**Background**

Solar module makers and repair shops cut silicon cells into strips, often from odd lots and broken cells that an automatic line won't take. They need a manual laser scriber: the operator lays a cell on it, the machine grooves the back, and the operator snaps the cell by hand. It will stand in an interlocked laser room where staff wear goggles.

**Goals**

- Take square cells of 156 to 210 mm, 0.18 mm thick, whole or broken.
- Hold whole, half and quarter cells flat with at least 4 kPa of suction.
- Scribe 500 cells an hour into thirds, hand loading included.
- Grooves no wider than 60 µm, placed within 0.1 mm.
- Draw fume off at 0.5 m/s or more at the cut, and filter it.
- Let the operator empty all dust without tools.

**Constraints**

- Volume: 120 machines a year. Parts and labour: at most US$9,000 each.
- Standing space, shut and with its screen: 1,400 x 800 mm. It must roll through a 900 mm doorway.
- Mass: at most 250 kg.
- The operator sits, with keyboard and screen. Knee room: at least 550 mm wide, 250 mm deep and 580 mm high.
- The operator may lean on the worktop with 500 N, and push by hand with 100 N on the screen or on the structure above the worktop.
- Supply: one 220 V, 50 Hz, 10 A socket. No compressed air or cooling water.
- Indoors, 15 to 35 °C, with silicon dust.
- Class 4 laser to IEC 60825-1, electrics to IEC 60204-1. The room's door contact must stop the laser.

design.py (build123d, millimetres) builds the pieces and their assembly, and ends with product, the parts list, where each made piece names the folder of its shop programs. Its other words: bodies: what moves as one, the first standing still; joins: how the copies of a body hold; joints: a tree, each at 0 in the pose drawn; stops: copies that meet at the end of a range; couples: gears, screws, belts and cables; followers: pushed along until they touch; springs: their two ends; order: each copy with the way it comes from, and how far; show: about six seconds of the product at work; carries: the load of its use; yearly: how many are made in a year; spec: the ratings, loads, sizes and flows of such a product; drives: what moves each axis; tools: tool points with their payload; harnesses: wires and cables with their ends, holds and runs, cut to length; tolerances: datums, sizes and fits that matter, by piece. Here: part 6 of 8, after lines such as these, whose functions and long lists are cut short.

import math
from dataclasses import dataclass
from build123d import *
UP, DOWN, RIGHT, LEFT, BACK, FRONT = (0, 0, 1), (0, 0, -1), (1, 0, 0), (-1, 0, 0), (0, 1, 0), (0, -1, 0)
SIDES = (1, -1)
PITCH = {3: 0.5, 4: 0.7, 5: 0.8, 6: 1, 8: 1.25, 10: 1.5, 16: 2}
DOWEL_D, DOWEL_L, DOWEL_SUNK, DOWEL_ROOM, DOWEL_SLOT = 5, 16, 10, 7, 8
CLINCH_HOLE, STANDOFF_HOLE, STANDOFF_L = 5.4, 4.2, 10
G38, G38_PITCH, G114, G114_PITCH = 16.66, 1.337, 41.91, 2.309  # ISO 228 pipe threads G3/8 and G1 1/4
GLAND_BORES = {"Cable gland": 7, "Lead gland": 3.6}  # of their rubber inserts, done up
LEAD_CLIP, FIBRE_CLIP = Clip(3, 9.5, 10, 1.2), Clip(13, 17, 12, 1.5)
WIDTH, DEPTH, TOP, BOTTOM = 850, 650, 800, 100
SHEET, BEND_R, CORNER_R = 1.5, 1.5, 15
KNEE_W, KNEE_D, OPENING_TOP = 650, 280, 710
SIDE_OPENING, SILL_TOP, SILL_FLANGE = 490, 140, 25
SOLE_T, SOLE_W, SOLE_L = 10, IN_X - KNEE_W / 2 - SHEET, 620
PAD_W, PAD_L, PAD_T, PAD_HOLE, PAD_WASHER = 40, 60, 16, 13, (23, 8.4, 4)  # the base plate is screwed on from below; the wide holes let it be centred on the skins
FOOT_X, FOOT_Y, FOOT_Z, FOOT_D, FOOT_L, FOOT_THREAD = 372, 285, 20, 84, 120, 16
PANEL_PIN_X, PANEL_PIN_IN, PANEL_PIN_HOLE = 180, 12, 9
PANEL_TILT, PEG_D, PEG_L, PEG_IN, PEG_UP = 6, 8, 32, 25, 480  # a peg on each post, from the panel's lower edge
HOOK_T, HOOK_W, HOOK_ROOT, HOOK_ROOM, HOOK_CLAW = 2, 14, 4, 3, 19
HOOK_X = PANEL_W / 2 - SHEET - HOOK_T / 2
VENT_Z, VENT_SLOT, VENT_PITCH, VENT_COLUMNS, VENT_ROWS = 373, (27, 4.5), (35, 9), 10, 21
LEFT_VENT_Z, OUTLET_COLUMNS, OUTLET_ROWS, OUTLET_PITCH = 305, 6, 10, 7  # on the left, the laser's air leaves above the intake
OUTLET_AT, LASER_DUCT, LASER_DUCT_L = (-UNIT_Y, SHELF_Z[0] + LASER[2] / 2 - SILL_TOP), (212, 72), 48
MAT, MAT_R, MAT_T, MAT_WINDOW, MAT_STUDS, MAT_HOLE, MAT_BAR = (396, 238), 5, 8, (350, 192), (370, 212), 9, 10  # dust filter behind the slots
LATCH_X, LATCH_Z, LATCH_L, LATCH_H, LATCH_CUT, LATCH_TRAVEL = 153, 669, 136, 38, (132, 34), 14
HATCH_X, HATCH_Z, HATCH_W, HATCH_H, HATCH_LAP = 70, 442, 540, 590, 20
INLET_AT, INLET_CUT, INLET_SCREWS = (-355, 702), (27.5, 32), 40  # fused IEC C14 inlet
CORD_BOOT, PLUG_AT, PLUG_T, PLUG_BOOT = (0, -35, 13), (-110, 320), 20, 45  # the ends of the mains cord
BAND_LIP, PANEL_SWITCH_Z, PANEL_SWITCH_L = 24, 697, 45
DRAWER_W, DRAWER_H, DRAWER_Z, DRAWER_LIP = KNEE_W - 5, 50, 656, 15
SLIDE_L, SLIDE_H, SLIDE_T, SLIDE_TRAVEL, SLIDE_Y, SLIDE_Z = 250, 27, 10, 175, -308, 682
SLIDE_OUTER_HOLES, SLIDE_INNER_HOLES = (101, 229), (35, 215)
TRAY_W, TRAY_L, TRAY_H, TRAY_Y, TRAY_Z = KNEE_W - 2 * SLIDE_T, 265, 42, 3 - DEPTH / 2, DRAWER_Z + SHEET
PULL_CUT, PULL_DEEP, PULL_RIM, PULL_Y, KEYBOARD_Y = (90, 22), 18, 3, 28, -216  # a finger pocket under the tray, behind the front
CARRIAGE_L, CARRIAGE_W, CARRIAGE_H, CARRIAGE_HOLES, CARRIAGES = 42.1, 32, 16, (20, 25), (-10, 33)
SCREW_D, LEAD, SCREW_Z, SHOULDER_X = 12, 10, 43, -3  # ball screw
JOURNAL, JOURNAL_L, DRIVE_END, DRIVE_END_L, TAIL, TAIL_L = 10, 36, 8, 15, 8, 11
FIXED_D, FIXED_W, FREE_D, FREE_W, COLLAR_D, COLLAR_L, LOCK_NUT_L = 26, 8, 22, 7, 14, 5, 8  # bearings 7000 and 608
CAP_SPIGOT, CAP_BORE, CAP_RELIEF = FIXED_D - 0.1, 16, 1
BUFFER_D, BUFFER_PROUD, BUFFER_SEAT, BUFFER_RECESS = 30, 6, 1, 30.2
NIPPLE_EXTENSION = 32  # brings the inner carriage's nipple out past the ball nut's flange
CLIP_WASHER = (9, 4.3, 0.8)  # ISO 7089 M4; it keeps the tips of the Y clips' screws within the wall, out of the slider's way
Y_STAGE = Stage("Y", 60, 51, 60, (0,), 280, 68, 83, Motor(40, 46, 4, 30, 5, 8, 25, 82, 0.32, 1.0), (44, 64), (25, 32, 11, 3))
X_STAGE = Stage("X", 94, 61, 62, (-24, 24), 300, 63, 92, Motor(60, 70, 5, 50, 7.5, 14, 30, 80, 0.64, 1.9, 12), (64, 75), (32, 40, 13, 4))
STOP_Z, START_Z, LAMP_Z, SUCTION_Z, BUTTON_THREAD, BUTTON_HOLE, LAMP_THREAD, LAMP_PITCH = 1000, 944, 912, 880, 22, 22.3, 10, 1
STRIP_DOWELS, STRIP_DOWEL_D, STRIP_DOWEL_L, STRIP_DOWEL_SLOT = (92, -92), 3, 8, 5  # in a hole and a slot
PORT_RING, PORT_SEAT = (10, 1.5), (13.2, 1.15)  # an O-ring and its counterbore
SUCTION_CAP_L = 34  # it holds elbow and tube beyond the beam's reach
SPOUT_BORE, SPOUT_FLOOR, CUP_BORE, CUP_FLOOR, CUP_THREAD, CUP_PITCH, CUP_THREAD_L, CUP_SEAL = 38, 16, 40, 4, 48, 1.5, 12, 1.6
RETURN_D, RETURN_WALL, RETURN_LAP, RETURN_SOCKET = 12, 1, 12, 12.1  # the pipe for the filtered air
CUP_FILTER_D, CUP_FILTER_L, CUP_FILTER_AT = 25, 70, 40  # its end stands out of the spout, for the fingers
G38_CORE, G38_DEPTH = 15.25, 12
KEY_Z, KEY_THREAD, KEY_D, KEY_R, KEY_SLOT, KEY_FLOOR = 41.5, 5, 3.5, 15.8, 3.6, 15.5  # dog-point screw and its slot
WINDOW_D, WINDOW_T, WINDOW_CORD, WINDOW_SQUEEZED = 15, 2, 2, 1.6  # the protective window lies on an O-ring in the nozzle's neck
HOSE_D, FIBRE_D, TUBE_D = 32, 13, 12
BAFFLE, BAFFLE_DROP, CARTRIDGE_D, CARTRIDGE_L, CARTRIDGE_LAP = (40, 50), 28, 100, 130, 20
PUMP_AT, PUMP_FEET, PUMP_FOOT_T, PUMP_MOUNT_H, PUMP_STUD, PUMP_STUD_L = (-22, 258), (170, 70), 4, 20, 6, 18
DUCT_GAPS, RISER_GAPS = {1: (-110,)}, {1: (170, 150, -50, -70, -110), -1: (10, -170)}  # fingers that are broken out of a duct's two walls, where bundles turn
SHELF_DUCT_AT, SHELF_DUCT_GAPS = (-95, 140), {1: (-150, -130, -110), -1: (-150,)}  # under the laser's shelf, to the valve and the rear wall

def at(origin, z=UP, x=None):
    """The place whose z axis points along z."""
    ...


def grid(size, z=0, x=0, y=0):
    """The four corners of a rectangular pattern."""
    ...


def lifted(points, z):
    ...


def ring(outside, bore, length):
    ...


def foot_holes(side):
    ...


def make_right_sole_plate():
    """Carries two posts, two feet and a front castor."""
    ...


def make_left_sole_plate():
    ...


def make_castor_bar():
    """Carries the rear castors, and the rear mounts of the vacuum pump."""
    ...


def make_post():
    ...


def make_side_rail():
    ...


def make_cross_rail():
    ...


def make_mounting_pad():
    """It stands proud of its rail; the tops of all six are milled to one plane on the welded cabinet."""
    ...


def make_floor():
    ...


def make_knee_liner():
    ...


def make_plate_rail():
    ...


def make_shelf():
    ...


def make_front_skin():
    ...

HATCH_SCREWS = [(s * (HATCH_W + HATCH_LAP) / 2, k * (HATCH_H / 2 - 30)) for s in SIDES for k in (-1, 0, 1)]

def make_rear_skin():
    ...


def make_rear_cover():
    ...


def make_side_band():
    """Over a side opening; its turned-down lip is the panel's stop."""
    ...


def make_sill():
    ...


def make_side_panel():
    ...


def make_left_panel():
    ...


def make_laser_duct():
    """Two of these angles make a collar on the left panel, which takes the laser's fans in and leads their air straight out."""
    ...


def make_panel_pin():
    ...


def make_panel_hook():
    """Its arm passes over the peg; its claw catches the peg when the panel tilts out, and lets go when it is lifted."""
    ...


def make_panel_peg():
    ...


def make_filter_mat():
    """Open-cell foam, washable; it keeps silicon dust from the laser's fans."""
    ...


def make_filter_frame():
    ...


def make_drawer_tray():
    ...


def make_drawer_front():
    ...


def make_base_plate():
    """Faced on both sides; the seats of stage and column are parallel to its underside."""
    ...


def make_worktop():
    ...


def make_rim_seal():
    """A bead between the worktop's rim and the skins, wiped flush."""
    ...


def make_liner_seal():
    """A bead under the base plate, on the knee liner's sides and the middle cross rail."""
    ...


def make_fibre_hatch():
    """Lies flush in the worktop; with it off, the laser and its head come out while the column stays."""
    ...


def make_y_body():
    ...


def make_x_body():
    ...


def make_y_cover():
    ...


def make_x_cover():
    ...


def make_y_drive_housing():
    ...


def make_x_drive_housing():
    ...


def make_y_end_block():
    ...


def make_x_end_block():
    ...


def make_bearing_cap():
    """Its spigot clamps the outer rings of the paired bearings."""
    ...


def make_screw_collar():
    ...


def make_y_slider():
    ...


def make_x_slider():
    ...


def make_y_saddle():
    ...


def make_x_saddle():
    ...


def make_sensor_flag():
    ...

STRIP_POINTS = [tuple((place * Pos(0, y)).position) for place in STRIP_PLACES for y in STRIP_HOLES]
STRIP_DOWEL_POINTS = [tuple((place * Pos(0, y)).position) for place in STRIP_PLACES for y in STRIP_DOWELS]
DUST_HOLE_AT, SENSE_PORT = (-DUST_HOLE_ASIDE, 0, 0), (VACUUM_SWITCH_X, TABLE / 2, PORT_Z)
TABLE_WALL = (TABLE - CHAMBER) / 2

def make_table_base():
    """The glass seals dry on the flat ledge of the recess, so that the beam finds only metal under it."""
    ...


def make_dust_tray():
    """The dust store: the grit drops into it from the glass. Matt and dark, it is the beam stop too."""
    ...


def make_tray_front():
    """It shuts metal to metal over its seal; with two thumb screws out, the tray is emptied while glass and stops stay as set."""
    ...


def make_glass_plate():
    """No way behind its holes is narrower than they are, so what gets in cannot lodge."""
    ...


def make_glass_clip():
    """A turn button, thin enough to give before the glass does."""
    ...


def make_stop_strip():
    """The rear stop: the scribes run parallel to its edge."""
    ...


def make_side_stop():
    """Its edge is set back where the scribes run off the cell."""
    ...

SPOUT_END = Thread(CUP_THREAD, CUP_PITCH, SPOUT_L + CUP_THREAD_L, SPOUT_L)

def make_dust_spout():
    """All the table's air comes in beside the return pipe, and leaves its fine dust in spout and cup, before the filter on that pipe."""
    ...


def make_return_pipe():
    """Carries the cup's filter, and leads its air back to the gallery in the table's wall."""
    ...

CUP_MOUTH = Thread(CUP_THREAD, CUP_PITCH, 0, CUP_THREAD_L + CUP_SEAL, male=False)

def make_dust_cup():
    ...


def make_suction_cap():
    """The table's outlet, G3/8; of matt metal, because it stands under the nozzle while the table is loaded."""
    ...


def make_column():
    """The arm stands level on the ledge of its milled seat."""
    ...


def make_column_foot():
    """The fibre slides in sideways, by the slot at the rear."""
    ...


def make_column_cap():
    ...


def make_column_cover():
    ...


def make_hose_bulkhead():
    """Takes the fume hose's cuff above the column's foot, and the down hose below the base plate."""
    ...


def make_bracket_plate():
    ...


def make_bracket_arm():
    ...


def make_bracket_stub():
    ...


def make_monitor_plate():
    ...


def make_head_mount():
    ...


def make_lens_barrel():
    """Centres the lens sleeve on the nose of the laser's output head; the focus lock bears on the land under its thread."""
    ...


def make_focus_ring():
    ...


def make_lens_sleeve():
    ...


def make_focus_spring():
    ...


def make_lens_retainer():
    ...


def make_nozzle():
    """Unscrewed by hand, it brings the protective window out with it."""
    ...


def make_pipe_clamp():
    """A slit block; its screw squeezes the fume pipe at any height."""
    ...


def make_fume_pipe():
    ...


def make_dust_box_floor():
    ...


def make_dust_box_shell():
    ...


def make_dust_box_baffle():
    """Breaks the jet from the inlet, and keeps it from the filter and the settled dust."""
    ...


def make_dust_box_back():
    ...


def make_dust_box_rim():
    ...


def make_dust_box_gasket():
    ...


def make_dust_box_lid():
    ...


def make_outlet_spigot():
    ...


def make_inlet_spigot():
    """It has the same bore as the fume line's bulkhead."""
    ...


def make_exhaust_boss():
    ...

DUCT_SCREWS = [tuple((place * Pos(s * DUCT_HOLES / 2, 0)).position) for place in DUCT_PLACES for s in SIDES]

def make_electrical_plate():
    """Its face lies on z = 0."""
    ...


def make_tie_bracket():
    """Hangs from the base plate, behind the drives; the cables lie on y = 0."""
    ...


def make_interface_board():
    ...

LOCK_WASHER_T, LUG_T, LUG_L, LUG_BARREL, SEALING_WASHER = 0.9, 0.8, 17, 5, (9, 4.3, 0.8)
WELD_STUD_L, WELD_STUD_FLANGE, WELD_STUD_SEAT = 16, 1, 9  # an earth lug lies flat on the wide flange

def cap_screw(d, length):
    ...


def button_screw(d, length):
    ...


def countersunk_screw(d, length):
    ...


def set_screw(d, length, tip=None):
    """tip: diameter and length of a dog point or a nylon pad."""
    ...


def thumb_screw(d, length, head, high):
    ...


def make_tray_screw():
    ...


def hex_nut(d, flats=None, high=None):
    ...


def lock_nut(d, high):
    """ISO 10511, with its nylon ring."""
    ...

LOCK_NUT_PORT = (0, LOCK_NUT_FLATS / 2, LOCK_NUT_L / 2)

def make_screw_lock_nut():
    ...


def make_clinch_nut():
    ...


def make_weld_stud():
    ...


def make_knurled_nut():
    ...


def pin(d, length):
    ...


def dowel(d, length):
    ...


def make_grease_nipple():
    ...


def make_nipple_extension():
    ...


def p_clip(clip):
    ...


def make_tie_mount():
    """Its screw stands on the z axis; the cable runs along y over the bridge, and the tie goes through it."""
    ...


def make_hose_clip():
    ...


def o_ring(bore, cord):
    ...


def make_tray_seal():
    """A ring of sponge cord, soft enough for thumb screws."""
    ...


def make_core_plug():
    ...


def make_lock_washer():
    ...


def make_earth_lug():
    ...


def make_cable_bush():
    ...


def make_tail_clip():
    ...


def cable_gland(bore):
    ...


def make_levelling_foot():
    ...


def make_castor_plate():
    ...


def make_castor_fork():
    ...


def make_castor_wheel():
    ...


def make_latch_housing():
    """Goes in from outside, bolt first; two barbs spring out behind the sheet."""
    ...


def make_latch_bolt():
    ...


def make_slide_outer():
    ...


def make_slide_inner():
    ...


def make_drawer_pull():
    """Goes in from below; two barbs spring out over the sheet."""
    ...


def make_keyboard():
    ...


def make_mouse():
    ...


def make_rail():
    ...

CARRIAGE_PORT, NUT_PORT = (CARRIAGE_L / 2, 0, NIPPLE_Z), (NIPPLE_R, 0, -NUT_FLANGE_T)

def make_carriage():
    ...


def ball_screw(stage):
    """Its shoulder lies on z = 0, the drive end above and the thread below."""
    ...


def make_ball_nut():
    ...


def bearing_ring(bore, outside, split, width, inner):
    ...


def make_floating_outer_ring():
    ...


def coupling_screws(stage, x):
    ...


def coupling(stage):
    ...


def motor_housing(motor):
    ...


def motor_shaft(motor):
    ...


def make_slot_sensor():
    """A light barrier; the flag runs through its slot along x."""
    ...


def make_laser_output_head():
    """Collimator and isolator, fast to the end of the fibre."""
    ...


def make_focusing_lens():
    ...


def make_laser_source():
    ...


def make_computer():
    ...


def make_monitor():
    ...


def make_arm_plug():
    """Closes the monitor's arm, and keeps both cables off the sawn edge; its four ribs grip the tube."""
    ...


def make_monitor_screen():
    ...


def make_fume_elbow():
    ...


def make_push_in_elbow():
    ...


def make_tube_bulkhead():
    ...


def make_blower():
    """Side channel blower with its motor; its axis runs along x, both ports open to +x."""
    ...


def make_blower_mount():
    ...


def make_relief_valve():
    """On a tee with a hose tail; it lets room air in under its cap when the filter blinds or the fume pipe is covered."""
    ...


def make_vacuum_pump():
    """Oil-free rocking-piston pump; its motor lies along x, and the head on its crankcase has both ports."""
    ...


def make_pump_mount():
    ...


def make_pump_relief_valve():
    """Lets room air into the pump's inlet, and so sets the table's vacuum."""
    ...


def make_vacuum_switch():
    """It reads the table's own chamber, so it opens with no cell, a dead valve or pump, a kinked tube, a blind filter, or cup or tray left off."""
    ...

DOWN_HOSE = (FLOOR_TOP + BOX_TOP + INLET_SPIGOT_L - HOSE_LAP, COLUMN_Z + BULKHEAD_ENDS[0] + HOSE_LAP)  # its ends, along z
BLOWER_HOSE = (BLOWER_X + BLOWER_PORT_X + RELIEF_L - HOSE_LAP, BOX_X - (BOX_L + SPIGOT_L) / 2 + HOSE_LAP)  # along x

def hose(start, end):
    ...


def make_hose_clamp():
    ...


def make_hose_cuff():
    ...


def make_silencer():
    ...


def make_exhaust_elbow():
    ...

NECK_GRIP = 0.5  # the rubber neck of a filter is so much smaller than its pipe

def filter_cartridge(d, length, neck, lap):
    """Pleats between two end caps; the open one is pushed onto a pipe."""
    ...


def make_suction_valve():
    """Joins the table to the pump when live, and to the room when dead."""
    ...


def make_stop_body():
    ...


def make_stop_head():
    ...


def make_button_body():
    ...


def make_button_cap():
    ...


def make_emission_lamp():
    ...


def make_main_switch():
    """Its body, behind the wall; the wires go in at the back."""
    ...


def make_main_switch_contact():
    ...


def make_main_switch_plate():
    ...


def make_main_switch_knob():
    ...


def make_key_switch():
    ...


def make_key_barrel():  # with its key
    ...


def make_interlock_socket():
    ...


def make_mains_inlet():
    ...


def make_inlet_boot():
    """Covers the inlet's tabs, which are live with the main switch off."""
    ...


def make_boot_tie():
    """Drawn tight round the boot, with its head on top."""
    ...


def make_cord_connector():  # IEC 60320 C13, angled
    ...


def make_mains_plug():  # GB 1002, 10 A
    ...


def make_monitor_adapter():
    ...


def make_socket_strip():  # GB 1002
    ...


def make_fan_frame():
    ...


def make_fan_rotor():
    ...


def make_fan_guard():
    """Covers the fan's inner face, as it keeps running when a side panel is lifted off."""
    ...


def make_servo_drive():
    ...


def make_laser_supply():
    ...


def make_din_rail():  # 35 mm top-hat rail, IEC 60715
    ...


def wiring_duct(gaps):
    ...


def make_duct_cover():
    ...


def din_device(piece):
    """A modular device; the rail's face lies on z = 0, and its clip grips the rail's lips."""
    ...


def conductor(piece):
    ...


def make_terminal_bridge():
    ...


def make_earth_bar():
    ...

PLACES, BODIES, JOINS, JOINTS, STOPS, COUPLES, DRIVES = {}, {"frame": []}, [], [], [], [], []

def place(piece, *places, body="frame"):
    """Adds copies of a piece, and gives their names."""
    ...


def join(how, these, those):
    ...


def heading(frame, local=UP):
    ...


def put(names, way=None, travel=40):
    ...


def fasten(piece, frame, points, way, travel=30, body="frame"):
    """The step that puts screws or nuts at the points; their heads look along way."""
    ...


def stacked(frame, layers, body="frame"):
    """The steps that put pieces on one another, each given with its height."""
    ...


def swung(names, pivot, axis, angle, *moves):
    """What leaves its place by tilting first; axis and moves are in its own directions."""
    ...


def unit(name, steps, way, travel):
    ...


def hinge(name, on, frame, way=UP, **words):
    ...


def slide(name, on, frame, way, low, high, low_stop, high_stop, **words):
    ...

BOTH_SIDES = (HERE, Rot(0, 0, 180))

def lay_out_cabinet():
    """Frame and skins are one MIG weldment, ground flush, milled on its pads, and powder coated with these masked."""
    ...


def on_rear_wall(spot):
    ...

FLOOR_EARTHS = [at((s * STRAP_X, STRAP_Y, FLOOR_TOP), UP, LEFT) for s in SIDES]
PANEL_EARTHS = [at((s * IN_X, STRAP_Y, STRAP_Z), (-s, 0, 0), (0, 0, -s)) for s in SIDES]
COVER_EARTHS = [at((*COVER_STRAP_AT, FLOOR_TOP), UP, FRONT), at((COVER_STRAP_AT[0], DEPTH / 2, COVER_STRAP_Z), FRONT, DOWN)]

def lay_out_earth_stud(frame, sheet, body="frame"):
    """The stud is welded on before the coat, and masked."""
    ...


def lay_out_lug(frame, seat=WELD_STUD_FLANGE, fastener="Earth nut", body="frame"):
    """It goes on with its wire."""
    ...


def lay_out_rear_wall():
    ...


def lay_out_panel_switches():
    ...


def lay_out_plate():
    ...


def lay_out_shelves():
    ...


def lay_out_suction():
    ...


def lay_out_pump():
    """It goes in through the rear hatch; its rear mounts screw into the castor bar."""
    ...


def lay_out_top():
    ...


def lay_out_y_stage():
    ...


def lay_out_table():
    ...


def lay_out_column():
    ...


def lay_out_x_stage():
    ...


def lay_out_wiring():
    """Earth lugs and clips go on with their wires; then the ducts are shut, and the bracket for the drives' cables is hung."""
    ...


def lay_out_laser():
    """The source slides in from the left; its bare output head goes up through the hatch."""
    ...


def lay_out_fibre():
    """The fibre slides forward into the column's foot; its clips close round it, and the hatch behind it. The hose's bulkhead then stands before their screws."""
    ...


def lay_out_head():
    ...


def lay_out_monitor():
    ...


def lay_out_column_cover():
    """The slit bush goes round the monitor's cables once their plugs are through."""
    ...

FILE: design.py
def lay_out_drawer():
    frames = [at((-s * KNEE_W / 2, SLIDE_Y, SLIDE_Z), (s, 0, 0)) for s in SIDES]
    tray, front = place("Drawer tray", Pos(0, TRAY_Y, TRAY_Z), body="drawer"), place("Drawer front", Pos(0, -DEPTH / 2, DRAWER_Z), body="drawer")
    join("weld", front, tray)  # spot welds
    pull = place("Drawer pull", Pos(0, TRAY_Y + PULL_Y, TRAY_Z), body="drawer")
    join("snap", pull, tray)
    drawer, steps = [put(tray), put(front, FRONT), put(pull, DOWN)], []
    for frame in frames:
        pair = place("Slide inner rail", frame, body="drawer") + place("Slide outer rail", frame)
        drawer.append(put(pair, heading(frame, DOWN)))
        for piece, seat in (("Lock washer", SHEET), ("Slide screw", SHEET + LOCK_WASHER_T)):
            drawer.append(fasten(piece, frame, [(x, 0, SLIDE_T + seat) for x in SLIDE_INNER_HOLES], UP, body="drawer"))
            steps.append(fasten(piece, frame, [(x, 0, -seat) for x in SLIDE_OUTER_HOLES], DOWN))
    slide("drawer", "frame", Pos(0, SLIDE_Y, SLIDE_Z), FRONT, 0, SLIDE_TRAVEL, pair, pair, holds_by=pair)  # shut and open, by the detents in the slides
    desk = place("Keyboard", Pos(-60, KEYBOARD_Y, TRAY_Z + SHEET), body="drawer") + place("Mouse", Pos(230, KEYBOARD_Y, TRAY_Z + SHEET), body="drawer")
    join("rests", desk, tray)
    return [*unit("drawer", [*drawer, put(desk, UP, 60)], FRONT, 300), *steps]


def lay_out_filter(frame, panel, body):
    studs = fasten("Weld stud", frame, grid(MAT_STUDS), UP, body=body)
    join("weld", studs["put"], panel)
    return [studs, *stacked(frame, [("Filter mat", 0), ("Filter frame", MAT_T)], body), fasten("Knurled nut", frame, grid(MAT_STUDS, MAT_T + SHEET), UP, body=body)]


def lay_out_panels():
    """A side panel stands on two pins; with its latches drawn back it tilts out until its hooks catch the pegs, and is lifted away."""
    steps = []
    for n, (side, hand, piece, vent_z) in enumerate(zip(BOTH_SIDES, ("right", "left"), ("Side panel", "Left panel"), (VENT_Z, LEFT_VENT_Z))):
        frame, body = side * at((WIDTH / 2, 0, SILL_TOP), RIGHT), f"{hand} panel"
        panel = place(piece, frame, body=body)
        pins = place("Panel pin", *[frame * at((s * PANEL_PIN_X, 0, -PANEL_PIN_IN), FRONT) for s in SIDES], body=body)
        hooks = place("Panel hook", *[frame * at((s * HOOK_X - HOOK_T / 2, PEG_UP + PEG_D / 2 + HOOK_ROOM, 0), RIGHT, DOWN) for s in SIDES], body=body)
        collar = place("Laser duct", *[frame * at((*OUTLET_AT, -SHEET), DOWN, way) for way in (RIGHT, LEFT)], body=body) if hand == "left" else []
        latches = {f"{hand} latch {k}": frame * at((s * LATCH_X, LATCH_Z - SILL_TOP, 0), UP, (s, 0, 0)) for k, s in enumerate(SIDES, 1)}
        pairs = [place("Latch bolt", latch, body=name) + place("Latch housing", latch, body=body) for name, latch in latches.items()]
        join("weld", pins + hooks + collar, panel)
        catch = [pairs[1][0], "Front skin-1" if hand == "right" else "Rear skin-1"]
        hinge(body, "frame", frame, RIGHT, range=[0, PANEL_TILT], after=dict.fromkeys(latches, LATCH_TRAVEL), holds_by=catch, lifts_off=True)  # it rocks on its lower edge, and has no hinge
        STOPS.append({"joint": body, "at": PANEL_TILT, "between": [hooks[0], "Panel peg-1" if hand == "right" else "Panel peg-4"]})
        fitted = [
            put(panel), put(pins, DOWN), *[put([name], heading(frame, DOWN)) for name in hooks + collar],
            *lay_out_earth_stud(PANEL_EARTHS[n], panel, body), *lay_out_filter(frame * at((0, vent_z - SILL_TOP, -SHEET), DOWN), panel, body), *lay_out_lug(PANEL_EARTHS[n], body=body),
        ]
        steps += [*lay_out_lug(FLOOR_EARTHS[n]), {"group": body, "steps": fitted}, swung(["@" + body], frame, RIGHT, PANEL_TILT - 1, (0, 16, 0), (0, 12, 120))]
        for (name, latch), pair in zip(latches.items(), pairs):
            join("snap", pair[1:], panel)
            slide(name, body, latch, LEFT, 0, LATCH_TRAVEL, pair, pair, holds_by=pair)  # its own spring shuts it
            steps.append(swung(pair, latch * Pos(LATCH_CUT[0] / 2, 0, -SHEET), BACK, 9, (-40, 0, 0), (0, 0, 40)))
    hatch = on_rear_wall((HATCH_X, HATCH_Z))
    cover = place("Rear cover", hatch)
    steps += lay_out_lug(COVER_EARTHS[0]) + unit("rear cover", [put(cover), *lay_out_earth_stud(COVER_EARTHS[1], cover), *lay_out_lug(COVER_EARTHS[1])], BACK, 40)
    return steps + [fasten("Cover screw", hatch, lifted(HATCH_SCREWS, SHEET), UP)]


def lay_out_cord():
    connector = place("Cord connector", on_rear_wall(INLET_AT))
    join("press", connector, ["Mains inlet-1"])  # by its sprung contacts
    return [put(connector, BACK), put(place("Mains plug", Pos(*PLUG_AT)), BACK)]


ORDER = [
    *lay_out_cabinet(), *lay_out_rear_wall(), *lay_out_panel_switches(), *lay_out_plate(), *lay_out_shelves(), *lay_out_suction(), *lay_out_pump(), *lay_out_top(), *lay_out_y_stage(),
    *lay_out_table(), *lay_out_column(), *lay_out_x_stage(), *lay_out_wiring(), *lay_out_laser(), *lay_out_head(), *lay_out_fibre(), *lay_out_monitor(), *lay_out_column_cover(),
    *lay_out_drawer(), *lay_out_panels(), *lay_out_cord(),
]


def copies(piece, shape):
    return [where * shape for where in PLACES[piece]]


if __name__ == "__main__":
    assembly = Compound(children=[
        *copies("Right sole plate", make_right_sole_plate()),  # Right sole plate
        *copies("Left sole plate", make_left_sole_plate()),  # Left sole plate
        *copies("Castor bar", make_castor_bar()),  # Castor bar
        *copies("Post", make_post()),  # Post
        *copies("Side rail", make_side_rail()),  # Side rail
        *copies("Cross rail", make_cross_rail()),  # Cross rail
        *copies("Mounting pad", make_mounting_pad()),  # Mounting pad
        *copies("Plate rail", make_plate_rail()),  # Plate rail
        *copies("Floor", make_floor()),  # Floor
        *copies("Knee liner", make_knee_liner()),  # Knee liner
        *copies("Shelf", make_shelf()),  # Shelf
        *copies("Front skin", make_front_skin()),  # Front skin
        *copies("Rear skin", make_rear_skin()),  # Rear skin
        *copies("Side band", make_side_band()),  # Side band
        *copies("Sill", make_sill()),  # Sill
        *copies("Side panel", make_side_panel()),  # Side panel
        *copies("Left panel", make_left_panel()),  # Left panel
        *copies("Laser duct", make_laser_duct()),  # Laser duct
        *copies("Panel pin", make_panel_pin()),  # Panel pin
        *copies("Panel hook", make_panel_hook()),  # Panel hook
        *copies("Panel peg", make_panel_peg()),  # Panel peg
        *copies("Filter mat", make_filter_mat()),  # Filter mat
        *copies("Filter frame", make_filter_frame()),  # Filter frame
        *copies("Weld stud", make_weld_stud()),  # Weld stud
        *copies("Knurled nut", make_knurled_nut()),  # Knurled nut
        *copies("Rear cover", make_rear_cover()),  # Rear cover
        *copies("Drawer tray", make_drawer_tray()),  # Drawer tray
        *copies("Drawer front", make_drawer_front()),  # Drawer front
        *copies("Base plate", make_base_plate()),  # Base plate
        *copies("Worktop", make_worktop()),  # Worktop
        *copies("Fibre hatch", make_fibre_hatch()),  # Fibre hatch
        *copies("Rim seal", make_rim_seal()),  # Rim seal
        *copies("Liner seal", make_liner_seal()),  # Liner seal
        *copies("Levelling foot", make_levelling_foot()),  # Levelling foot
        *copies("Foot lock nut", hex_nut(16)),  # Foot lock nut
        *copies("Castor plate", make_castor_plate()),  # Castor plate
        *copies("Castor fork", make_castor_fork()),  # Castor fork
        *copies("Castor wheel", make_castor_wheel()),  # Castor wheel
        *copies("Castor screw", button_screw(8, 12)),  # Castor screw
        *copies("Latch housing", make_latch_housing()),  # Latch housing
        *copies("Latch bolt", make_latch_bolt()),  # Latch bolt
        *copies("Clinch nut", make_clinch_nut()),  # Clinch nut
        *copies("Cover screw", button_screw(4, 8)),  # Cover screw
        *copies("Slide outer rail", make_slide_outer()),  # Slide outer rail
        *copies("Slide inner rail", make_slide_inner()),  # Slide inner rail
        *copies("Slide screw", button_screw(4, 6)),  # Slide screw
        *copies("Drawer pull", make_drawer_pull()),  # Drawer pull
        *copies("Base plate screw", cap_screw(8, 30)),  # Base plate screw
        *copies("Pad washer", ring(*PAD_WASHER)),  # Pad washer
        *copies("Dowel", dowel(DOWEL_D, DOWEL_L)),  # Dowel
        *copies("Y body", make_y_body()),  # Y body
        *copies("Y cover", make_y_cover()),  # Y cover
        *copies("Y end block", make_y_end_block()),  # Y end block
        *copies("Y drive housing", make_y_drive_housing()),  # Y drive housing
        *copies("Y slider", make_y_slider()),  # Y slider
        *copies("Y saddle", make_y_saddle()),  # Y saddle
        *copies("X body", make_x_body()),  # X body
        *copies("X cover", make_x_cover()),  # X cover
        *copies("X end block", make_x_end_block()),  # X end block
        *copies("X drive housing", make_x_drive_housing()),  # X drive housing
        *copies("X slider", make_x_slider()),  # X slider
        *copies("X saddle", make_x_saddle()),  # X saddle
        *copies("Bearing cap", make_bearing_cap()),  # Bearing cap
        *copies("Screw collar", make_screw_collar()),  # Screw collar
        *copies("Sensor flag", make_sensor_flag()),  # Sensor flag
        *copies("Guide rail", make_rail()),  # Guide rail
        *copies("Guide carriage", make_carriage()),  # Guide carriage
        *copies("Y ball screw", ball_screw(Y_STAGE)),  # Y ball screw
        *copies("Y ball nut", make_ball_nut()),  # Y ball nut
        *copies("Y servo motor", motor_housing(Y_STAGE.motor)),  # Y servo motor
        *copies("Y motor shaft", motor_shaft(Y_STAGE.motor)),  # Y motor shaft
        *copies("Y coupling", coupling(Y_STAGE)),  # Y coupling
        *copies("X ball screw", ball_screw(X_STAGE)),  # X ball screw
        *copies("X ball nut", make_ball_nut()),  # X ball nut
        *copies("X servo motor", motor_housing(X_STAGE.motor)),  # X servo motor
        *copies("X motor shaft", motor_shaft(X_STAGE.motor)),  # X motor shaft
        *copies("X coupling", coupling(X_STAGE)),  # X coupling
        *copies("Fixed bearing outer ring", bearing_ring(JOURNAL, FIXED_D, 15, FIXED_W, False)),  # Fixed bearing outer ring
        *copies("Fixed bearing inner ring", bearing_ring(JOURNAL, FIXED_D, 15, FIXED_W, True)),  # Fixed bearing inner ring
        *copies("Floating bearing outer ring", make_floating_outer_ring()),  # Floating bearing outer ring
        *copies("Floating bearing inner ring", ring(12.5, TAIL, FREE_W)),  # Floating bearing inner ring
        *copies("Screw lock nut", make_screw_lock_nut()),  # Screw lock nut
        *copies("Lock nut set screw", set_screw(3, 3)),  # Lock nut set screw
        *copies("Tail clip", make_tail_clip()),  # Tail clip
        *copies("Buffer ring", ring(BUFFER_D, CAP_BORE, BUFFER_PROUD + BUFFER_SEAT)),  # Buffer ring
        *copies("Slot sensor", make_slot_sensor()),  # Slot sensor
        *copies("Flag spacer", ring(6, 3.2, 17)),  # Flag spacer
        *copies("Grease nipple", make_grease_nipple()),  # Grease nipple
        *copies("Nipple extension", make_nipple_extension()),  # Nipple extension
        *copies("Lead clip", p_clip(LEAD_CLIP)),  # Lead clip
        *copies("Fibre clip", p_clip(FIBRE_CLIP)),  # Fibre clip
        *copies("Tie mount", make_tie_mount()),  # Tie mount
        *copies("Tie bracket", make_tie_bracket()),  # Tie bracket
        *copies("Hose clip", make_hose_clip()),  # Hose clip
        *copies("Clip washer", ring(*CLIP_WASHER)),  # Clip washer
        *copies("Lead clip screw", button_screw(4, 8)),  # Lead clip screw
        *copies("Guide rail screw", cap_screw(3, 12)),  # Guide rail screw
        *copies("Carriage screw", cap_screw(3, 25)),  # Carriage screw
        *copies("Bearing cap screw", cap_screw(3, 12)),  # Bearing cap screw
        *copies("Stage block screw", cap_screw(5, 14)),  # Stage block screw
        *copies("Ball nut screw", cap_screw(4, 12)),  # Ball nut screw
        *copies("Y coupling screw", cap_screw(3, 10)),  # Y coupling screw
        *copies("X coupling screw", cap_screw(4, 10)),  # X coupling screw
        *copies("Y motor screw", cap_screw(4, 12)),  # Y motor screw
        *copies("X motor screw", cap_screw(5, 16)),  # X motor screw
        *copies("Saddle screw", cap_screw(4, 16)),  # Saddle screw
        *copies("Sensor screw", cap_screw(3, 8)),  # Sensor screw
        *copies("Y flag screw", cap_screw(3, 8)),  # Y flag screw
        *copies("X flag screw", cap_screw(3, 25)),  # X flag screw
        *copies("Stage foot screw", cap_screw(5, 25)),  # Stage foot screw
        *copies("Arm screw", cap_screw(6, 14)),  # Arm screw
        *copies("Table base", make_table_base()),  # Table base
        *copies("Core plug", make_core_plug()),  # Core plug
        *copies("Dust tray", make_dust_tray()),  # Dust tray
        *copies("Tray front", make_tray_front()),  # Tray front
        *copies("Tray seal", make_tray_seal()),  # Tray seal
        *copies("Tray screw", make_tray_screw()),  # Tray screw
        *copies("Glass plate", make_glass_plate()),  # Glass plate
        *copies("Glass clip", make_glass_clip()),  # Glass clip
        *copies("Stop strip", make_stop_strip()),  # Stop strip
        *copies("Side stop", make_side_stop()),  # Side stop
        *copies("Stop dowel", dowel(STRIP_DOWEL_D, STRIP_DOWEL_L)),  # Stop dowel
        *copies("Dust spout", make_dust_spout()),  # Dust spout
        *copies("Dust cup", make_dust_cup()),  # Dust cup
        *copies("Suction cap", make_suction_cap()),  # Suction cap
        *copies("Return pipe", make_return_pipe()),  # Return pipe
        *copies("Cup filter", filter_cartridge(CUP_FILTER_D, CUP_FILTER_L, RETURN_D - NECK_GRIP, RETURN_LAP)),  # Cup filter
        *copies("Port O-ring", o_ring(*PORT_RING)),  # Port O-ring
        *copies("Port screw", cap_screw(4, 25)),  # Port screw
        *copies("Vacuum switch", make_vacuum_switch()),  # Vacuum switch
        *copies("Dust cup seal", ring(CUP_MOUTH.root, CUP_BORE, CUP_SEAL)),  # Dust cup seal
        *copies("Push-in elbow", make_push_in_elbow()),  # Push-in elbow
        *copies("Tube bulkhead", make_tube_bulkhead()),  # Tube bulkhead
        *copies("Stop thumb screw", thumb_screw(3, 8, 12, 7)),  # Stop thumb screw
        *copies("Table screw", countersunk_screw(5, 12)),  # Table screw
        *copies("Sealing washer", ring(*SEALING_WASHER)),  # Sealing washer
        *copies("Glass clip screw", button_screw(3, 6)),  # Glass clip screw
        *copies("Stop strip screw", button_screw(3, 8)),  # Stop strip screw
        *copies("Column", make_column()),  # Column
        *copies("Column foot", make_column_foot()),  # Column foot
        *copies("Column cap", make_column_cap()),  # Column cap
        *copies("Column cover", make_column_cover()),  # Column cover
        *copies("Hose bulkhead", make_hose_bulkhead()),  # Hose bulkhead
        *copies("Bracket plate", make_bracket_plate()),  # Bracket plate
        *copies("Bracket arm", make_bracket_arm()),  # Bracket arm
        *copies("Bracket stub", make_bracket_stub()),  # Bracket stub
        *copies("Monitor plate", make_monitor_plate()),  # Monitor plate
        *copies("Emergency stop body", make_stop_body()),  # Emergency stop body
        *copies("Emergency stop head", make_stop_head()),  # Emergency stop head
        *copies("Start button body", make_button_body()),  # Start button body
        *copies("Start button cap", make_button_cap()),  # Start button cap
        *copies("Suction button body", make_button_body()),  # Suction button body
        *copies("Suction button cap", make_button_cap()),  # Suction button cap
        *copies("Switch nut", hex_nut(BUTTON_THREAD, 26, 4)),  # Switch nut
        *copies("Emission lamp", make_emission_lamp()),  # Emission lamp
        *copies("Cable bush", make_cable_bush()),  # Cable bush
        *copies("Arm plug", make_arm_plug()),  # Arm plug
        *copies("Cable gland", cable_gland(GLAND_BORES["Cable gland"])),  # Cable gland
        *copies("Lead gland", cable_gland(GLAND_BORES["Lead gland"])),  # Lead gland
        *copies("Monitor", make_monitor()),  # Monitor
        *copies("Monitor screen", make_monitor_screen()),  # Monitor screen
        *copies("Column screw", cap_screw(6, 20)),  # Column screw
        *copies("Bracket screw", button_screw(5, 14)),  # Bracket screw
        *copies("Monitor screw", button_screw(4, 10)),  # Monitor screw
        *copies("Head mount", make_head_mount()),  # Head mount
        *copies("Lens barrel", make_lens_barrel()),  # Lens barrel
        *copies("Focus ring", make_focus_ring()),  # Focus ring
        *copies("Lens sleeve", make_lens_sleeve()),  # Lens sleeve
        *copies("Lens retainer", make_lens_retainer()),  # Lens retainer
        *copies("Nozzle", make_nozzle()),  # Nozzle
        *copies("Focus spring", make_focus_spring()),  # Focus spring
        *copies("Pipe clamp", make_pipe_clamp()),  # Pipe clamp
        *copies("Fume pipe", make_fume_pipe()),  # Fume pipe
        *copies("Laser output head", make_laser_output_head()),  # Laser output head
        *copies("Focusing lens", make_focusing_lens()),  # Focusing lens
        *copies("Protective window", pin(WINDOW_D, WINDOW_T)),  # Protective window
        *copies("Fume elbow", make_fume_elbow()),  # Fume elbow
        *copies("Hose cuff", make_hose_cuff()),  # Hose cuff
        *copies("Window O-ring", o_ring(WINDOW_D - 2 * WINDOW_CORD, WINDOW_CORD)),  # Window O-ring
        *copies("Key screw", set_screw(KEY_THREAD, 10, (KEY_D, 2.5))),  # Key screw
        *copies("Focus lock screw", set_screw(3, 5, (1.5, 0.75))),  # Focus lock screw
        *copies("Barrel set screw", set_screw(4, 10)),  # Barrel set screw
        *copies("Head mount screw", cap_screw(5, 20)),  # Head mount screw
        *copies("Pinch screw", cap_screw(4, 16)),  # Pinch screw
        *copies("Dust box floor", make_dust_box_floor()),  # Dust box floor
        *copies("Dust box shell", make_dust_box_shell()),  # Dust box shell

        *copies("Dust box baffle", make_dust_box_baffle()),  # Dust box baffle
        *copies("Dust box back", make_dust_box_back()),  # Dust box back
        *copies("Dust box rim", make_dust_box_rim()),  # Dust box rim
        *copies("Dust box lid", make_dust_box_lid()),  # Dust box lid
        *copies("Outlet spigot", make_outlet_spigot()),  # Outlet spigot
        *copies("Inlet spigot", make_inlet_spigot()),  # Inlet spigot
        *copies("Exhaust boss", make_exhaust_boss()),  # Exhaust boss
        *copies("Dust box gasket", make_dust_box_gasket()),  # Dust box gasket
        *copies("Blower", make_blower()),  # Blower
        *copies("Blower mount", make_blower_mount()),  # Blower mount
        *copies("Relief valve", make_relief_valve()),  # Relief valve
        *copies("Down hose", hose(*DOWN_HOSE)),  # Down hose
        *copies("Blower hose", hose(*BLOWER_HOSE)),  # Blower hose
        *copies("Hose clamp", make_hose_clamp()),  # Hose clamp
        *copies("Silencer", make_silencer()),  # Silencer
        *copies("Exhaust elbow", make_exhaust_elbow()),  # Exhaust elbow
        *copies("Exhaust stub", make_outlet_spigot()),  # Exhaust stub
        *copies("Filter cartridge", filter_cartridge(CARTRIDGE_D, CARTRIDGE_L, HOSE_D - NECK_GRIP, CARTRIDGE_LAP)),  # Filter cartridge
        *copies("Vacuum pump", make_vacuum_pump()),  # Vacuum pump
        *copies("Pump mount", make_pump_mount()),  # Pump mount
        *copies("Pump nut", lock_nut(PUMP_STUD, 7)),  # Pump nut
        *copies("Pump relief valve", make_pump_relief_valve()),  # Pump relief valve
        *copies("Suction valve", make_suction_valve()),  # Suction valve
        *copies("Blower mount nut", lock_nut(8, 9.2)),  # Blower mount nut
        *copies("Blower screw", cap_screw(8, 12)),  # Blower screw
        *copies("Dust box screw", button_screw(6, 12)),  # Dust box screw
        *copies("Dust box nut", hex_nut(6)),  # Dust box nut
        *copies("Electrical plate", make_electrical_plate()),  # Electrical plate
        *copies("Interface board", make_interface_board()),  # Interface board
        *copies("Laser source", make_laser_source()),  # Laser source
        *copies("Computer", make_computer()),  # Computer
        *copies("Keyboard", make_keyboard()),  # Keyboard
        *copies("Mouse", make_mouse()),  # Mouse
        *copies("Servo drive", make_servo_drive()),  # Servo drive
        *copies("Laser supply", make_laser_supply()),  # Laser supply
        *copies("Wiring duct", wiring_duct(DUCT_GAPS)),  # Wiring duct
        *copies("Riser duct", wiring_duct(RISER_GAPS)),  # Riser duct
        *copies("Shelf duct", wiring_duct(SHELF_DUCT_GAPS)),  # Shelf duct
        *copies("Duct cover", make_duct_cover()),  # Duct cover
        *copies("Panel switch", pin(8, PANEL_SWITCH_L)),  # Panel switch
        *copies("Panel switch nut", hex_nut(8, 13, 4)),  # Panel switch nut
        *copies("Earth nut", hex_nut(4)),  # Earth nut
        *copies("Earth lug", make_earth_lug()),  # Earth lug
        *copies("Lock washer", make_lock_washer()),  # Lock washer
        *copies("DIN rail", make_din_rail()),  # DIN rail
        *copies("Breaker", din_device("Breaker")),  # Breaker
        *copies("Contactor", din_device("Contactor")),  # Contactor
        *copies("Safety relay", din_device("Safety relay")),  # Safety relay
        *copies("Control supply", din_device("Control supply")),  # Control supply
        *copies("Control fuse", din_device("Control fuse")),  # Control fuse
        *copies("Lamp fuse", din_device("Lamp fuse")),  # Lamp fuse
        *copies("Blower breaker", din_device("Blower breaker")),  # Blower breaker
        *copies("Blower relay", din_device("Blower relay")),  # Blower relay
        *copies("Mains filter", din_device("Mains filter")),  # Mains filter
        *copies("Terminal", din_device("Terminal")),  # Terminal
        *copies("End stop", din_device("End stop")),  # End stop
        *copies("Filter line", conductor("Mains filter")),  # Filter line
        *copies("Terminal bar", conductor("Terminal")),  # Terminal bar
        *copies("Terminal bridge", make_terminal_bridge()),  # Terminal bridge
        *copies("Earth bar", make_earth_bar()),  # Earth bar
        *copies("Earth bar screw", cap_screw(4, 20)),  # Earth bar screw
        *copies("Earth screw", cap_screw(4, 10)),  # Earth screw
        *copies("Column earth screw", button_screw(4, 12)),  # Column earth screw
        *copies("Socket strip", make_socket_strip()),  # Socket strip
        *copies("Mains inlet", make_mains_inlet()),  # Mains inlet
        *copies("Cord connector", make_cord_connector()),  # Cord connector
        *copies("Mains plug", make_mains_plug()),  # Mains plug
        *copies("Monitor adapter", make_monitor_adapter()),  # Monitor adapter
        *copies("Main switch", make_main_switch()),  # Main switch
        *copies("Main switch contact", make_main_switch_contact()),  # Main switch contact
        *copies("Main switch plate", make_main_switch_plate()),  # Main switch plate
        *copies("Main switch knob", make_main_switch_knob()),  # Main switch knob
        *copies("Main switch screw", button_screw(4, 16)),  # Main switch screw
        *copies("Key switch", make_key_switch()),  # Key switch
        *copies("Key barrel", make_key_barrel()),  # Key barrel
        *copies("Interlock socket", make_interlock_socket()),  # Interlock socket
        *copies("Socket nut", hex_nut(16, 19, 3)),  # Socket nut
        *copies("Fan frame", make_fan_frame()),  # Fan frame
        *copies("Fan rotor", make_fan_rotor()),  # Fan rotor
        *copies("Fan guard", make_fan_guard()),  # Fan guard
        *copies("Inlet boot", make_inlet_boot()),  # Inlet boot
        *copies("Boot tie", make_boot_tie()),  # Boot tie
        *copies("Standoff", ring(STANDOFF_HOLE, 3, STANDOFF_L)),  # Standoff
        *copies("Inlet screw", button_screw(3, 8)),  # Inlet screw
        *copies("Inlet nut", hex_nut(3)),  # Inlet nut
        *copies("Fan screw", cap_screw(4, 50)),  # Fan screw
        *copies("Fan nut", lock_nut(4, 5)),  # Fan nut
        *copies("Rail and drive screw", button_screw(4, 8)),  # Rail and drive screw
        *copies("Supply screw", button_screw(4, 6)),  # Supply screw
        *copies("Board screw", button_screw(3, 8)),  # Board screw
        *copies("Plate screw", button_screw(5, 10)),  # Plate screw
        *copies("Shelf screw", button_screw(4, 8)),  # Shelf screw
        *copies("Shelf nut", hex_nut(4)),  # Shelf nut
    ])


# ---------------------------------------------------------------- Pieces


def made(folder, material, finish, *threads):
    return {"folder": folder, "material": material, "finish": finish, **({"threads": list(threads)} if threads else {})}


def bought(name, material, finish, grams, *threads):
    return {"bought": name, "material": material, "finish": finish, "grams": grams, **({"threads": list(threads)} if threads else {})}


def male(d, pitch, z0, z1):
    return {"male": True, "d": d, "pitch": pitch, "from": [0, 0, z0], "to": [0, 0, z1]}


def female(d, pitch, z0, z1):
    return {**male(d, pitch, z0, z1), "male": False}


def tapped(points, d, depth, way=UP, pitch=None):
    return [{"male": False, "d": d, "pitch": pitch or PITCH[d], "from": list(p), "to": list(Vector(p) + Vector(way) * depth)} for p in points]


S235, DC01, AL6061, AL6063, AL5052, ACETAL = "mild steel S235", "steel DC01", "aluminium 6061-T6", "aluminium 6063-T6", "aluminium 5052-H32", "acetal (POM)"
WHITE, GREY, SILVER, BLACK = "#f6f7f9 paint", "grey paint", "aluminium", "black anodised"
CASTOR = "swivel castor, top plate 77 x 67, 75 x 25 polyurethane, 75 kg"
LATCH = "flush slide latch 136 x 38, snap-in, spring loaded"
SLIDE = "partial-extension ball slide 27 x 250, tapped M4, opens 175, 12 kg, hold-in and hold-out detents of 8 N"
GUIDE = "profile rail and carriage miniature 15, standard, 400 long, 4.61 kN"
FIXED_BEARING = "angular contact bearing 7000, 10 x 26 x 8, sealed, for pairing"
Y_SCREW, X_SCREW = (f"ball screw and nut {SCREW_D} x {LEAD}, ground C5, thread {-stage.far:.0f} long, 3.8 kN" for stage in (Y_STAGE, X_STAGE))
Y_MOTOR = "AC servo motor 40 flange, 0.1 kW, 3000 rpm, 0.32 N m, with encoder, M12 sockets coded S and A"
X_MOTOR = "AC servo motor 60 flange, 0.2 kW, 3000 rpm, 0.64 N m, with encoder, M12 sockets coded S and A"
STOP_BUTTON = "emergency stop button 22 mm, 35 mm head, twist release, 2 NC, push-in terminals"
START_BUTTON = "metal push button for a 22 mm hole, momentary, green cap, 1 NO, 24 V 5 A, push-in terminals"
SUCTION_BUTTON = "metal push button for a 22 mm hole, latching, green cap, 1 NO, 24 V 5 A, push-in terminals"
MONITOR = "LCD monitor 19 inch, 12 V DC 20 W, HDMI, VESA 100"
FAN = "axial fan 120 x 120 x 38, 24 V 7 W, 185 m3/h, tabs 2.8"
MAIN_SWITCH = "rotary cam switch 16 A, 0-1, 2-pole, rear terminals, plate 48 x 48"
KEY_SWITCH = "key switch for a 22 mm hole, key comes out only when off, 2 NO, 24 V 5 A, push-in terminals"
MAINS_FILTER, TERMINAL = "mains filter 250 V 10 A, with rail clip", "rail terminal 2.5 mm2 24 A, with rail clip"
LOCK_THREAD = male(JOURNAL, 1, JOURNAL_L - 12, JOURNAL_L)
PANEL_THREAD = male(BUTTON_THREAD, 1.5, -14, 0)

PIECES = {
    # Cabinet
    "Right sole plate": made("right_sole_plate", S235, WHITE, *tapped(foot_holes(1), FOOT_THREAD, SOLE_T)),
    "Left sole plate": made("left_sole_plate", S235, WHITE, *tapped(foot_holes(-1), FOOT_THREAD, SOLE_T)),
    "Castor bar": made("castor_bar", S235, WHITE),
    "Post": made("post", S235, WHITE),
    "Side rail": made("side_rail", S235, WHITE),
    "Cross rail": made("cross_rail", S235, WHITE),
    "Mounting pad": made("mounting_pad", S235, WHITE),
    "Plate rail": made("plate_rail", S235, WHITE),
    "Floor": made("floor", DC01, WHITE),
    "Knee liner": made("knee_liner", DC01, WHITE),
    "Shelf": made("shelf", DC01, WHITE),
    "Front skin": made("front_skin", DC01, WHITE),
    "Rear skin": made("rear_skin", DC01, WHITE),
    "Side band": made("side_band", DC01, WHITE),
    "Sill": made("sill", DC01, WHITE),
    "Side panel": made("side_panel", DC01, WHITE),
    "Left panel": made("left_panel", DC01, WHITE),
    "Laser duct": made("laser_duct", DC01, WHITE),
    "Panel pin": made("panel_pin", S235, WHITE),
    "Panel hook": made("panel_hook", DC01, WHITE),
    "Panel peg": made("panel_peg", S235, WHITE),
    "Filter mat": made("filter_mat", "foam", "grey plastic"),
    "Filter frame": made("filter_frame", "galvanised steel DX51D", "zinc steel"),
    "Rear cover": made("rear_cover", DC01, WHITE),
    "Drawer tray": made("drawer_tray", DC01, WHITE),
    "Drawer front": made("drawer_front", DC01, WHITE),
    "Base plate": made("base_plate", S235, "blackened steel"),
    "Worktop": made("worktop", "stainless steel 304", "stainless steel"),
    "Fibre hatch": made("fibre_hatch", "stainless steel 304", "stainless steel"),
    "Rim seal": bought("bead of white neutral-cure silicone sealant, 36 ml", "silicone", "#f6f7f9 plastic", 37),
    "Liner seal": bought("bead of white neutral-cure silicone sealant, 14 ml", "silicone", "#f6f7f9 plastic", 15),
    "Levelling foot": bought("levelling foot M16 x 90, steel base 84, 800 kg", "zinc steel", "steel", 420, male(FOOT_THREAD, 2, 33, FOOT_L)),
    "Foot lock nut": {"bought": "ISO4035 M16"},
    "Castor plate": bought(CASTOR, "zinc steel", "black paint", 153),
    "Castor fork": bought(CASTOR, "zinc steel", "black paint", 194),
    "Castor wheel": bought(CASTOR, "rubber", "black rubber", 87),
    "Castor screw": {"bought": "ISO7380 M8x12"},
    "Latch housing": bought(LATCH, "ABS", "light grey plastic", 35),
    "Latch bolt": bought(LATCH, "ABS", "grey plastic", 20),
    "Weld stud": bought("wide-flange weld stud M4 x 16, flange 9, steel 4.8, copper flashed", S235, "copper", 2, male(4, PITCH[4], 2, WELD_STUD_L)),
    "Knurled nut": {"bought": "DIN466 M4"},
    "Clinch nut": {"bought": "CLINCH M4"},
    "Cover screw": {"bought": "ISO7380 M4x8", "finish": "stainless steel"},
    "Slide outer rail": bought(SLIDE, "zinc steel", "zinc steel", 74, *tapped([(x, 0, 0) for x in SLIDE_OUTER_HOLES], 4, 2.5)),
    "Slide inner rail": bought(SLIDE, "zinc steel", "zinc steel", 56, *tapped([(x, 0, SLIDE_T) for x in SLIDE_INNER_HOLES], 4, 4, DOWN)),
    "Slide screw": {"bought": "ISO7380 M4x6"},
    "Drawer pull": bought("flush pocket pull 96 x 28, snap-in", "ABS", "light grey plastic", 10),
    "Base plate screw": {"bought": "ISO4762 M8x30"},
    "Pad washer": bought("hardened washer DIN 6340 for M8, 23 x 8.4 x 4", "zinc steel", "zinc steel", 11),
    "Dowel": {"bought": "ISO2338 5x16"},
    # Stages
    "Y body": made("y_body", AL6063, SILVER),
    "Y cover": made("y_cover", AL5052, SILVER),
    "Y end block": made("y_end_block", AL6061, SILVER),
    "Y drive housing": made("y_drive_housing", AL6061, BLACK),
    "Y slider": made("y_slider", AL6061, BLACK),
    "Y saddle": made("y_saddle", AL6061, BLACK),
    "X body": made("x_body", AL6063, SILVER),
    "X cover": made("x_cover", AL5052, SILVER),
    "X end block": made("x_end_block", AL6061, SILVER),
    "X drive housing": made("x_drive_housing", AL6061, BLACK),
    "X slider": made("x_slider", AL6061, BLACK),
    "X saddle": made("x_saddle", AL6061, BLACK),
    "Bearing cap": made("bearing_cap", AL6061, BLACK),
    "Screw collar": made("screw_collar", "steel C45", "blackened steel"),
    "Sensor flag": made("sensor_flag", DC01, "zinc steel"),
    "Guide rail": bought(GUIDE, "bearing steel", "ground steel", 424),
    "Guide carriage": bought(GUIDE, "bearing steel", "ground steel", 59, *tapped(grid(CARRIAGE_HOLES, CARRIAGE_H), 3, 4, DOWN), *tapped([CARRIAGE_PORT], 3, 4, LEFT)),
    "Y ball screw": bought(Y_SCREW, "bearing steel", "bright steel", 380, LOCK_THREAD),
    "Y ball nut": bought(Y_SCREW, "bearing steel", "grey steel", 137, *tapped([NUT_PORT], 3, 4)),
    "Y servo motor": bought(Y_MOTOR, "aluminium and steel", "black paint", 435),
    "Y motor shaft": bought(Y_MOTOR, "steel C45", "steel", 46),
    "Y coupling": bought("bellows coupling 2 N m, 25 x 32, bores 8 and 8", "aluminium hubs, stainless steel bellows", "aluminium", 30, *tapped(coupling_screws(Y_STAGE, -0.5), Y_STAGE.coupling[3], 8, LEFT)),
    "X ball screw": bought(X_SCREW, "bearing steel", "bright steel", 395, LOCK_THREAD),
    "X ball nut": bought(X_SCREW, "bearing steel", "grey steel", 137, *tapped([NUT_PORT], 3, 4)),
    "X servo motor": bought(X_MOTOR, "aluminium and steel", "black paint", 783),
    "X motor shaft": bought(X_MOTOR, "steel C45", "steel", 117),
    "X coupling": bought("bellows coupling 4.5 N m, 32 x 40, bores 8 and 14", "aluminium hubs, stainless steel bellows", "aluminium", 55, *tapped(coupling_screws(X_STAGE, -0.5), X_STAGE.coupling[3], 8, LEFT)),
    "Fixed bearing outer ring": bought(FIXED_BEARING, "bearing steel", "ground steel", 13),
    "Fixed bearing inner ring": bought(FIXED_BEARING, "bearing steel", "ground steel", 6),
    "Floating bearing outer ring": {"bought": "BEARING 608"},
    "Floating bearing inner ring": {"bought": "BEARING 608"},
    "Screw lock nut": bought("bearing lock nut M10 x 1, tapped for a set screw", "steel C45", "blackened steel", 9, female(JOURNAL, 1, 0, LOCK_NUT_L), *tapped([LOCK_NUT_PORT], 3, 3, FRONT)),
    "Lock nut set screw": {"bought": "ISO4026 M3x3"},
    "Tail clip": {"bought": "DIN6799 6"},
    "Buffer ring": bought("buffer ring 30 x 16 x 7, 90 Shore A", "rubber PU", "black rubber", 4),
    "Slot sensor": bought("slot photo sensor, limit or home switch, 5 mm gap, 24 V NPN, with 2 m lead", "PBT-GF30", "black plastic", 6),
    "Flag spacer": bought("spacer sleeve 6 x 3.2 x 17", "aluminium", "aluminium", 1),
    "Grease nipple": bought("grease nipple M3 for miniature guides", "brass", "nickel", 0.5, male(3, 0.5, -3, 0)),
    "Nipple extension": bought("grease nipple extension M3, 32 long", "brass", "nickel", 3, male(3, 0.5, -3, 0), female(3, 0.5, NIPPLE_EXTENSION - 4, NIPPLE_EXTENSION)),
    "Lead clip": bought("moulded nylon cable clip for a 3 mm lead, M4 eye", "PA6", "black plastic", 0.5),
    "Fibre clip": bought("moulded nylon cable clip for 13 mm, M4 eye", "PA6", "black plastic", 2),
    "Tie mount": bought("screw-on cable tie mount 21 x 10 for ties to 4.8, M4 hole", "PA6", "white plastic", 1),
    "Hose clip": bought("snap-in pipe clip for 32 mm, M4 hole", "PA6", "black plastic", 9),
    "Clip washer": {"bought": "ISO7089 M4"},
    "Lead clip screw": {"bought": "ISO7380 M4x8"},
    "Guide rail screw": {"bought": "ISO4762 M3x12"},
    "Carriage screw": {"bought": "ISO4762 M3x25"},
    "Bearing cap screw": {"bought": "ISO4762 M3x12"},
    "Stage block screw": {"bought": "ISO4762 M5x14"},
    "Ball nut screw": {"bought": "ISO4762 M4x12"},
    "Y coupling screw": {"bought": "ISO4762 M3x10"},
    "X coupling screw": {"bought": "ISO4762 M4x10"},
    "Y motor screw": {"bought": "ISO4762 M4x12"},
    "X motor screw": {"bought": "ISO4762 M5x16"},
    "Saddle screw": {"bought": "ISO4762 M4x16"},
    "Sensor screw": {"bought": "ISO4762 M3x8"},
    "Y flag screw": {"bought": "ISO4762 M3x8"},
    "X flag screw": {"bought": "ISO4762 M3x25"},
    "Stage foot screw": {"bought": "ISO4762 M5x25"},
    "Arm screw": {"bought": "ISO4762 M6x14"},
    # Suction table
    "Table base": made("table_base", AL6061, SILVER, *tapped([SENSE_PORT], G38, TABLE_WALL, FRONT, G38_PITCH)),
    "Core plug": bought("cup plug DIN 443, 10 x 3", "stainless steel 304", "stainless steel", 0.9),
    "Dust tray": made("dust_tray", AL5052, "dark grey anodised"),
    "Tray front": made("tray_front", AL6061, "dark grey anodised"),
    "Tray seal": bought("endless sponge cord 2 x 465, closed-cell EPDM foam", "foam", "black rubber", 0.5),
    "Tray screw": bought("knurled thumb screw M4 x 12, with collar, head 16 x 9.5", "stainless steel 304", "stainless steel", 9, male(4, PITCH[4], -12, 0)),
    "Glass plate": made("glass_plate", "borosilicate glass 3.3", "clear"),
    "Glass clip": made("glass_clip", "stainless steel 304", "stainless steel"),
    "Stop strip": made("stop_strip", AL6061, SILVER),
    "Side stop": made("side_stop", AL6061, SILVER),
    "Stop dowel": {"bought": "ISO2338 3x8"},
    "Dust spout": made("dust_spout", AL6061, SILVER, SPOUT_END.listed),
    "Dust cup": made("dust_cup", ACETAL, "dark grey plastic", CUP_MOUTH.listed),
    "Suction cap": made("suction_cap", AL6061, "dark grey anodised", female(G38, G38_PITCH, SUCTION_CAP_L - G38_DEPTH, SUCTION_CAP_L)),
    "Return pipe": made("return_pipe", "stainless steel 304", "stainless steel"),
    "Cup filter": bought("polyester filter cartridge 25 x 70, 5 micron, push-on rubber neck 12", "polyester and rubber", "white plastic", 12),
    "Port O-ring": {"bought": "ORING 10x1.5"},
    "Port screw": {"bought": "ISO4762 M4x25"},
    "Vacuum switch": bought("diaphragm vacuum switch G3/8 in a metal case, set to 48 mbar, 1 NO, 24 V 1 A, with high-flex lead", "aluminium", BLACK, 70, male(G38, G38_PITCH, -10, 0)),
    "Dust cup seal": bought("flat sealing ring 48.5 x 40 x 2", "rubber NBR", "black rubber", 1),
    "Push-in elbow": bought("push-in elbow G3/8, 12 mm tube, swivelling", "PBT and brass", "black plastic", 38, male(G38, G38_PITCH, -9, 0)),
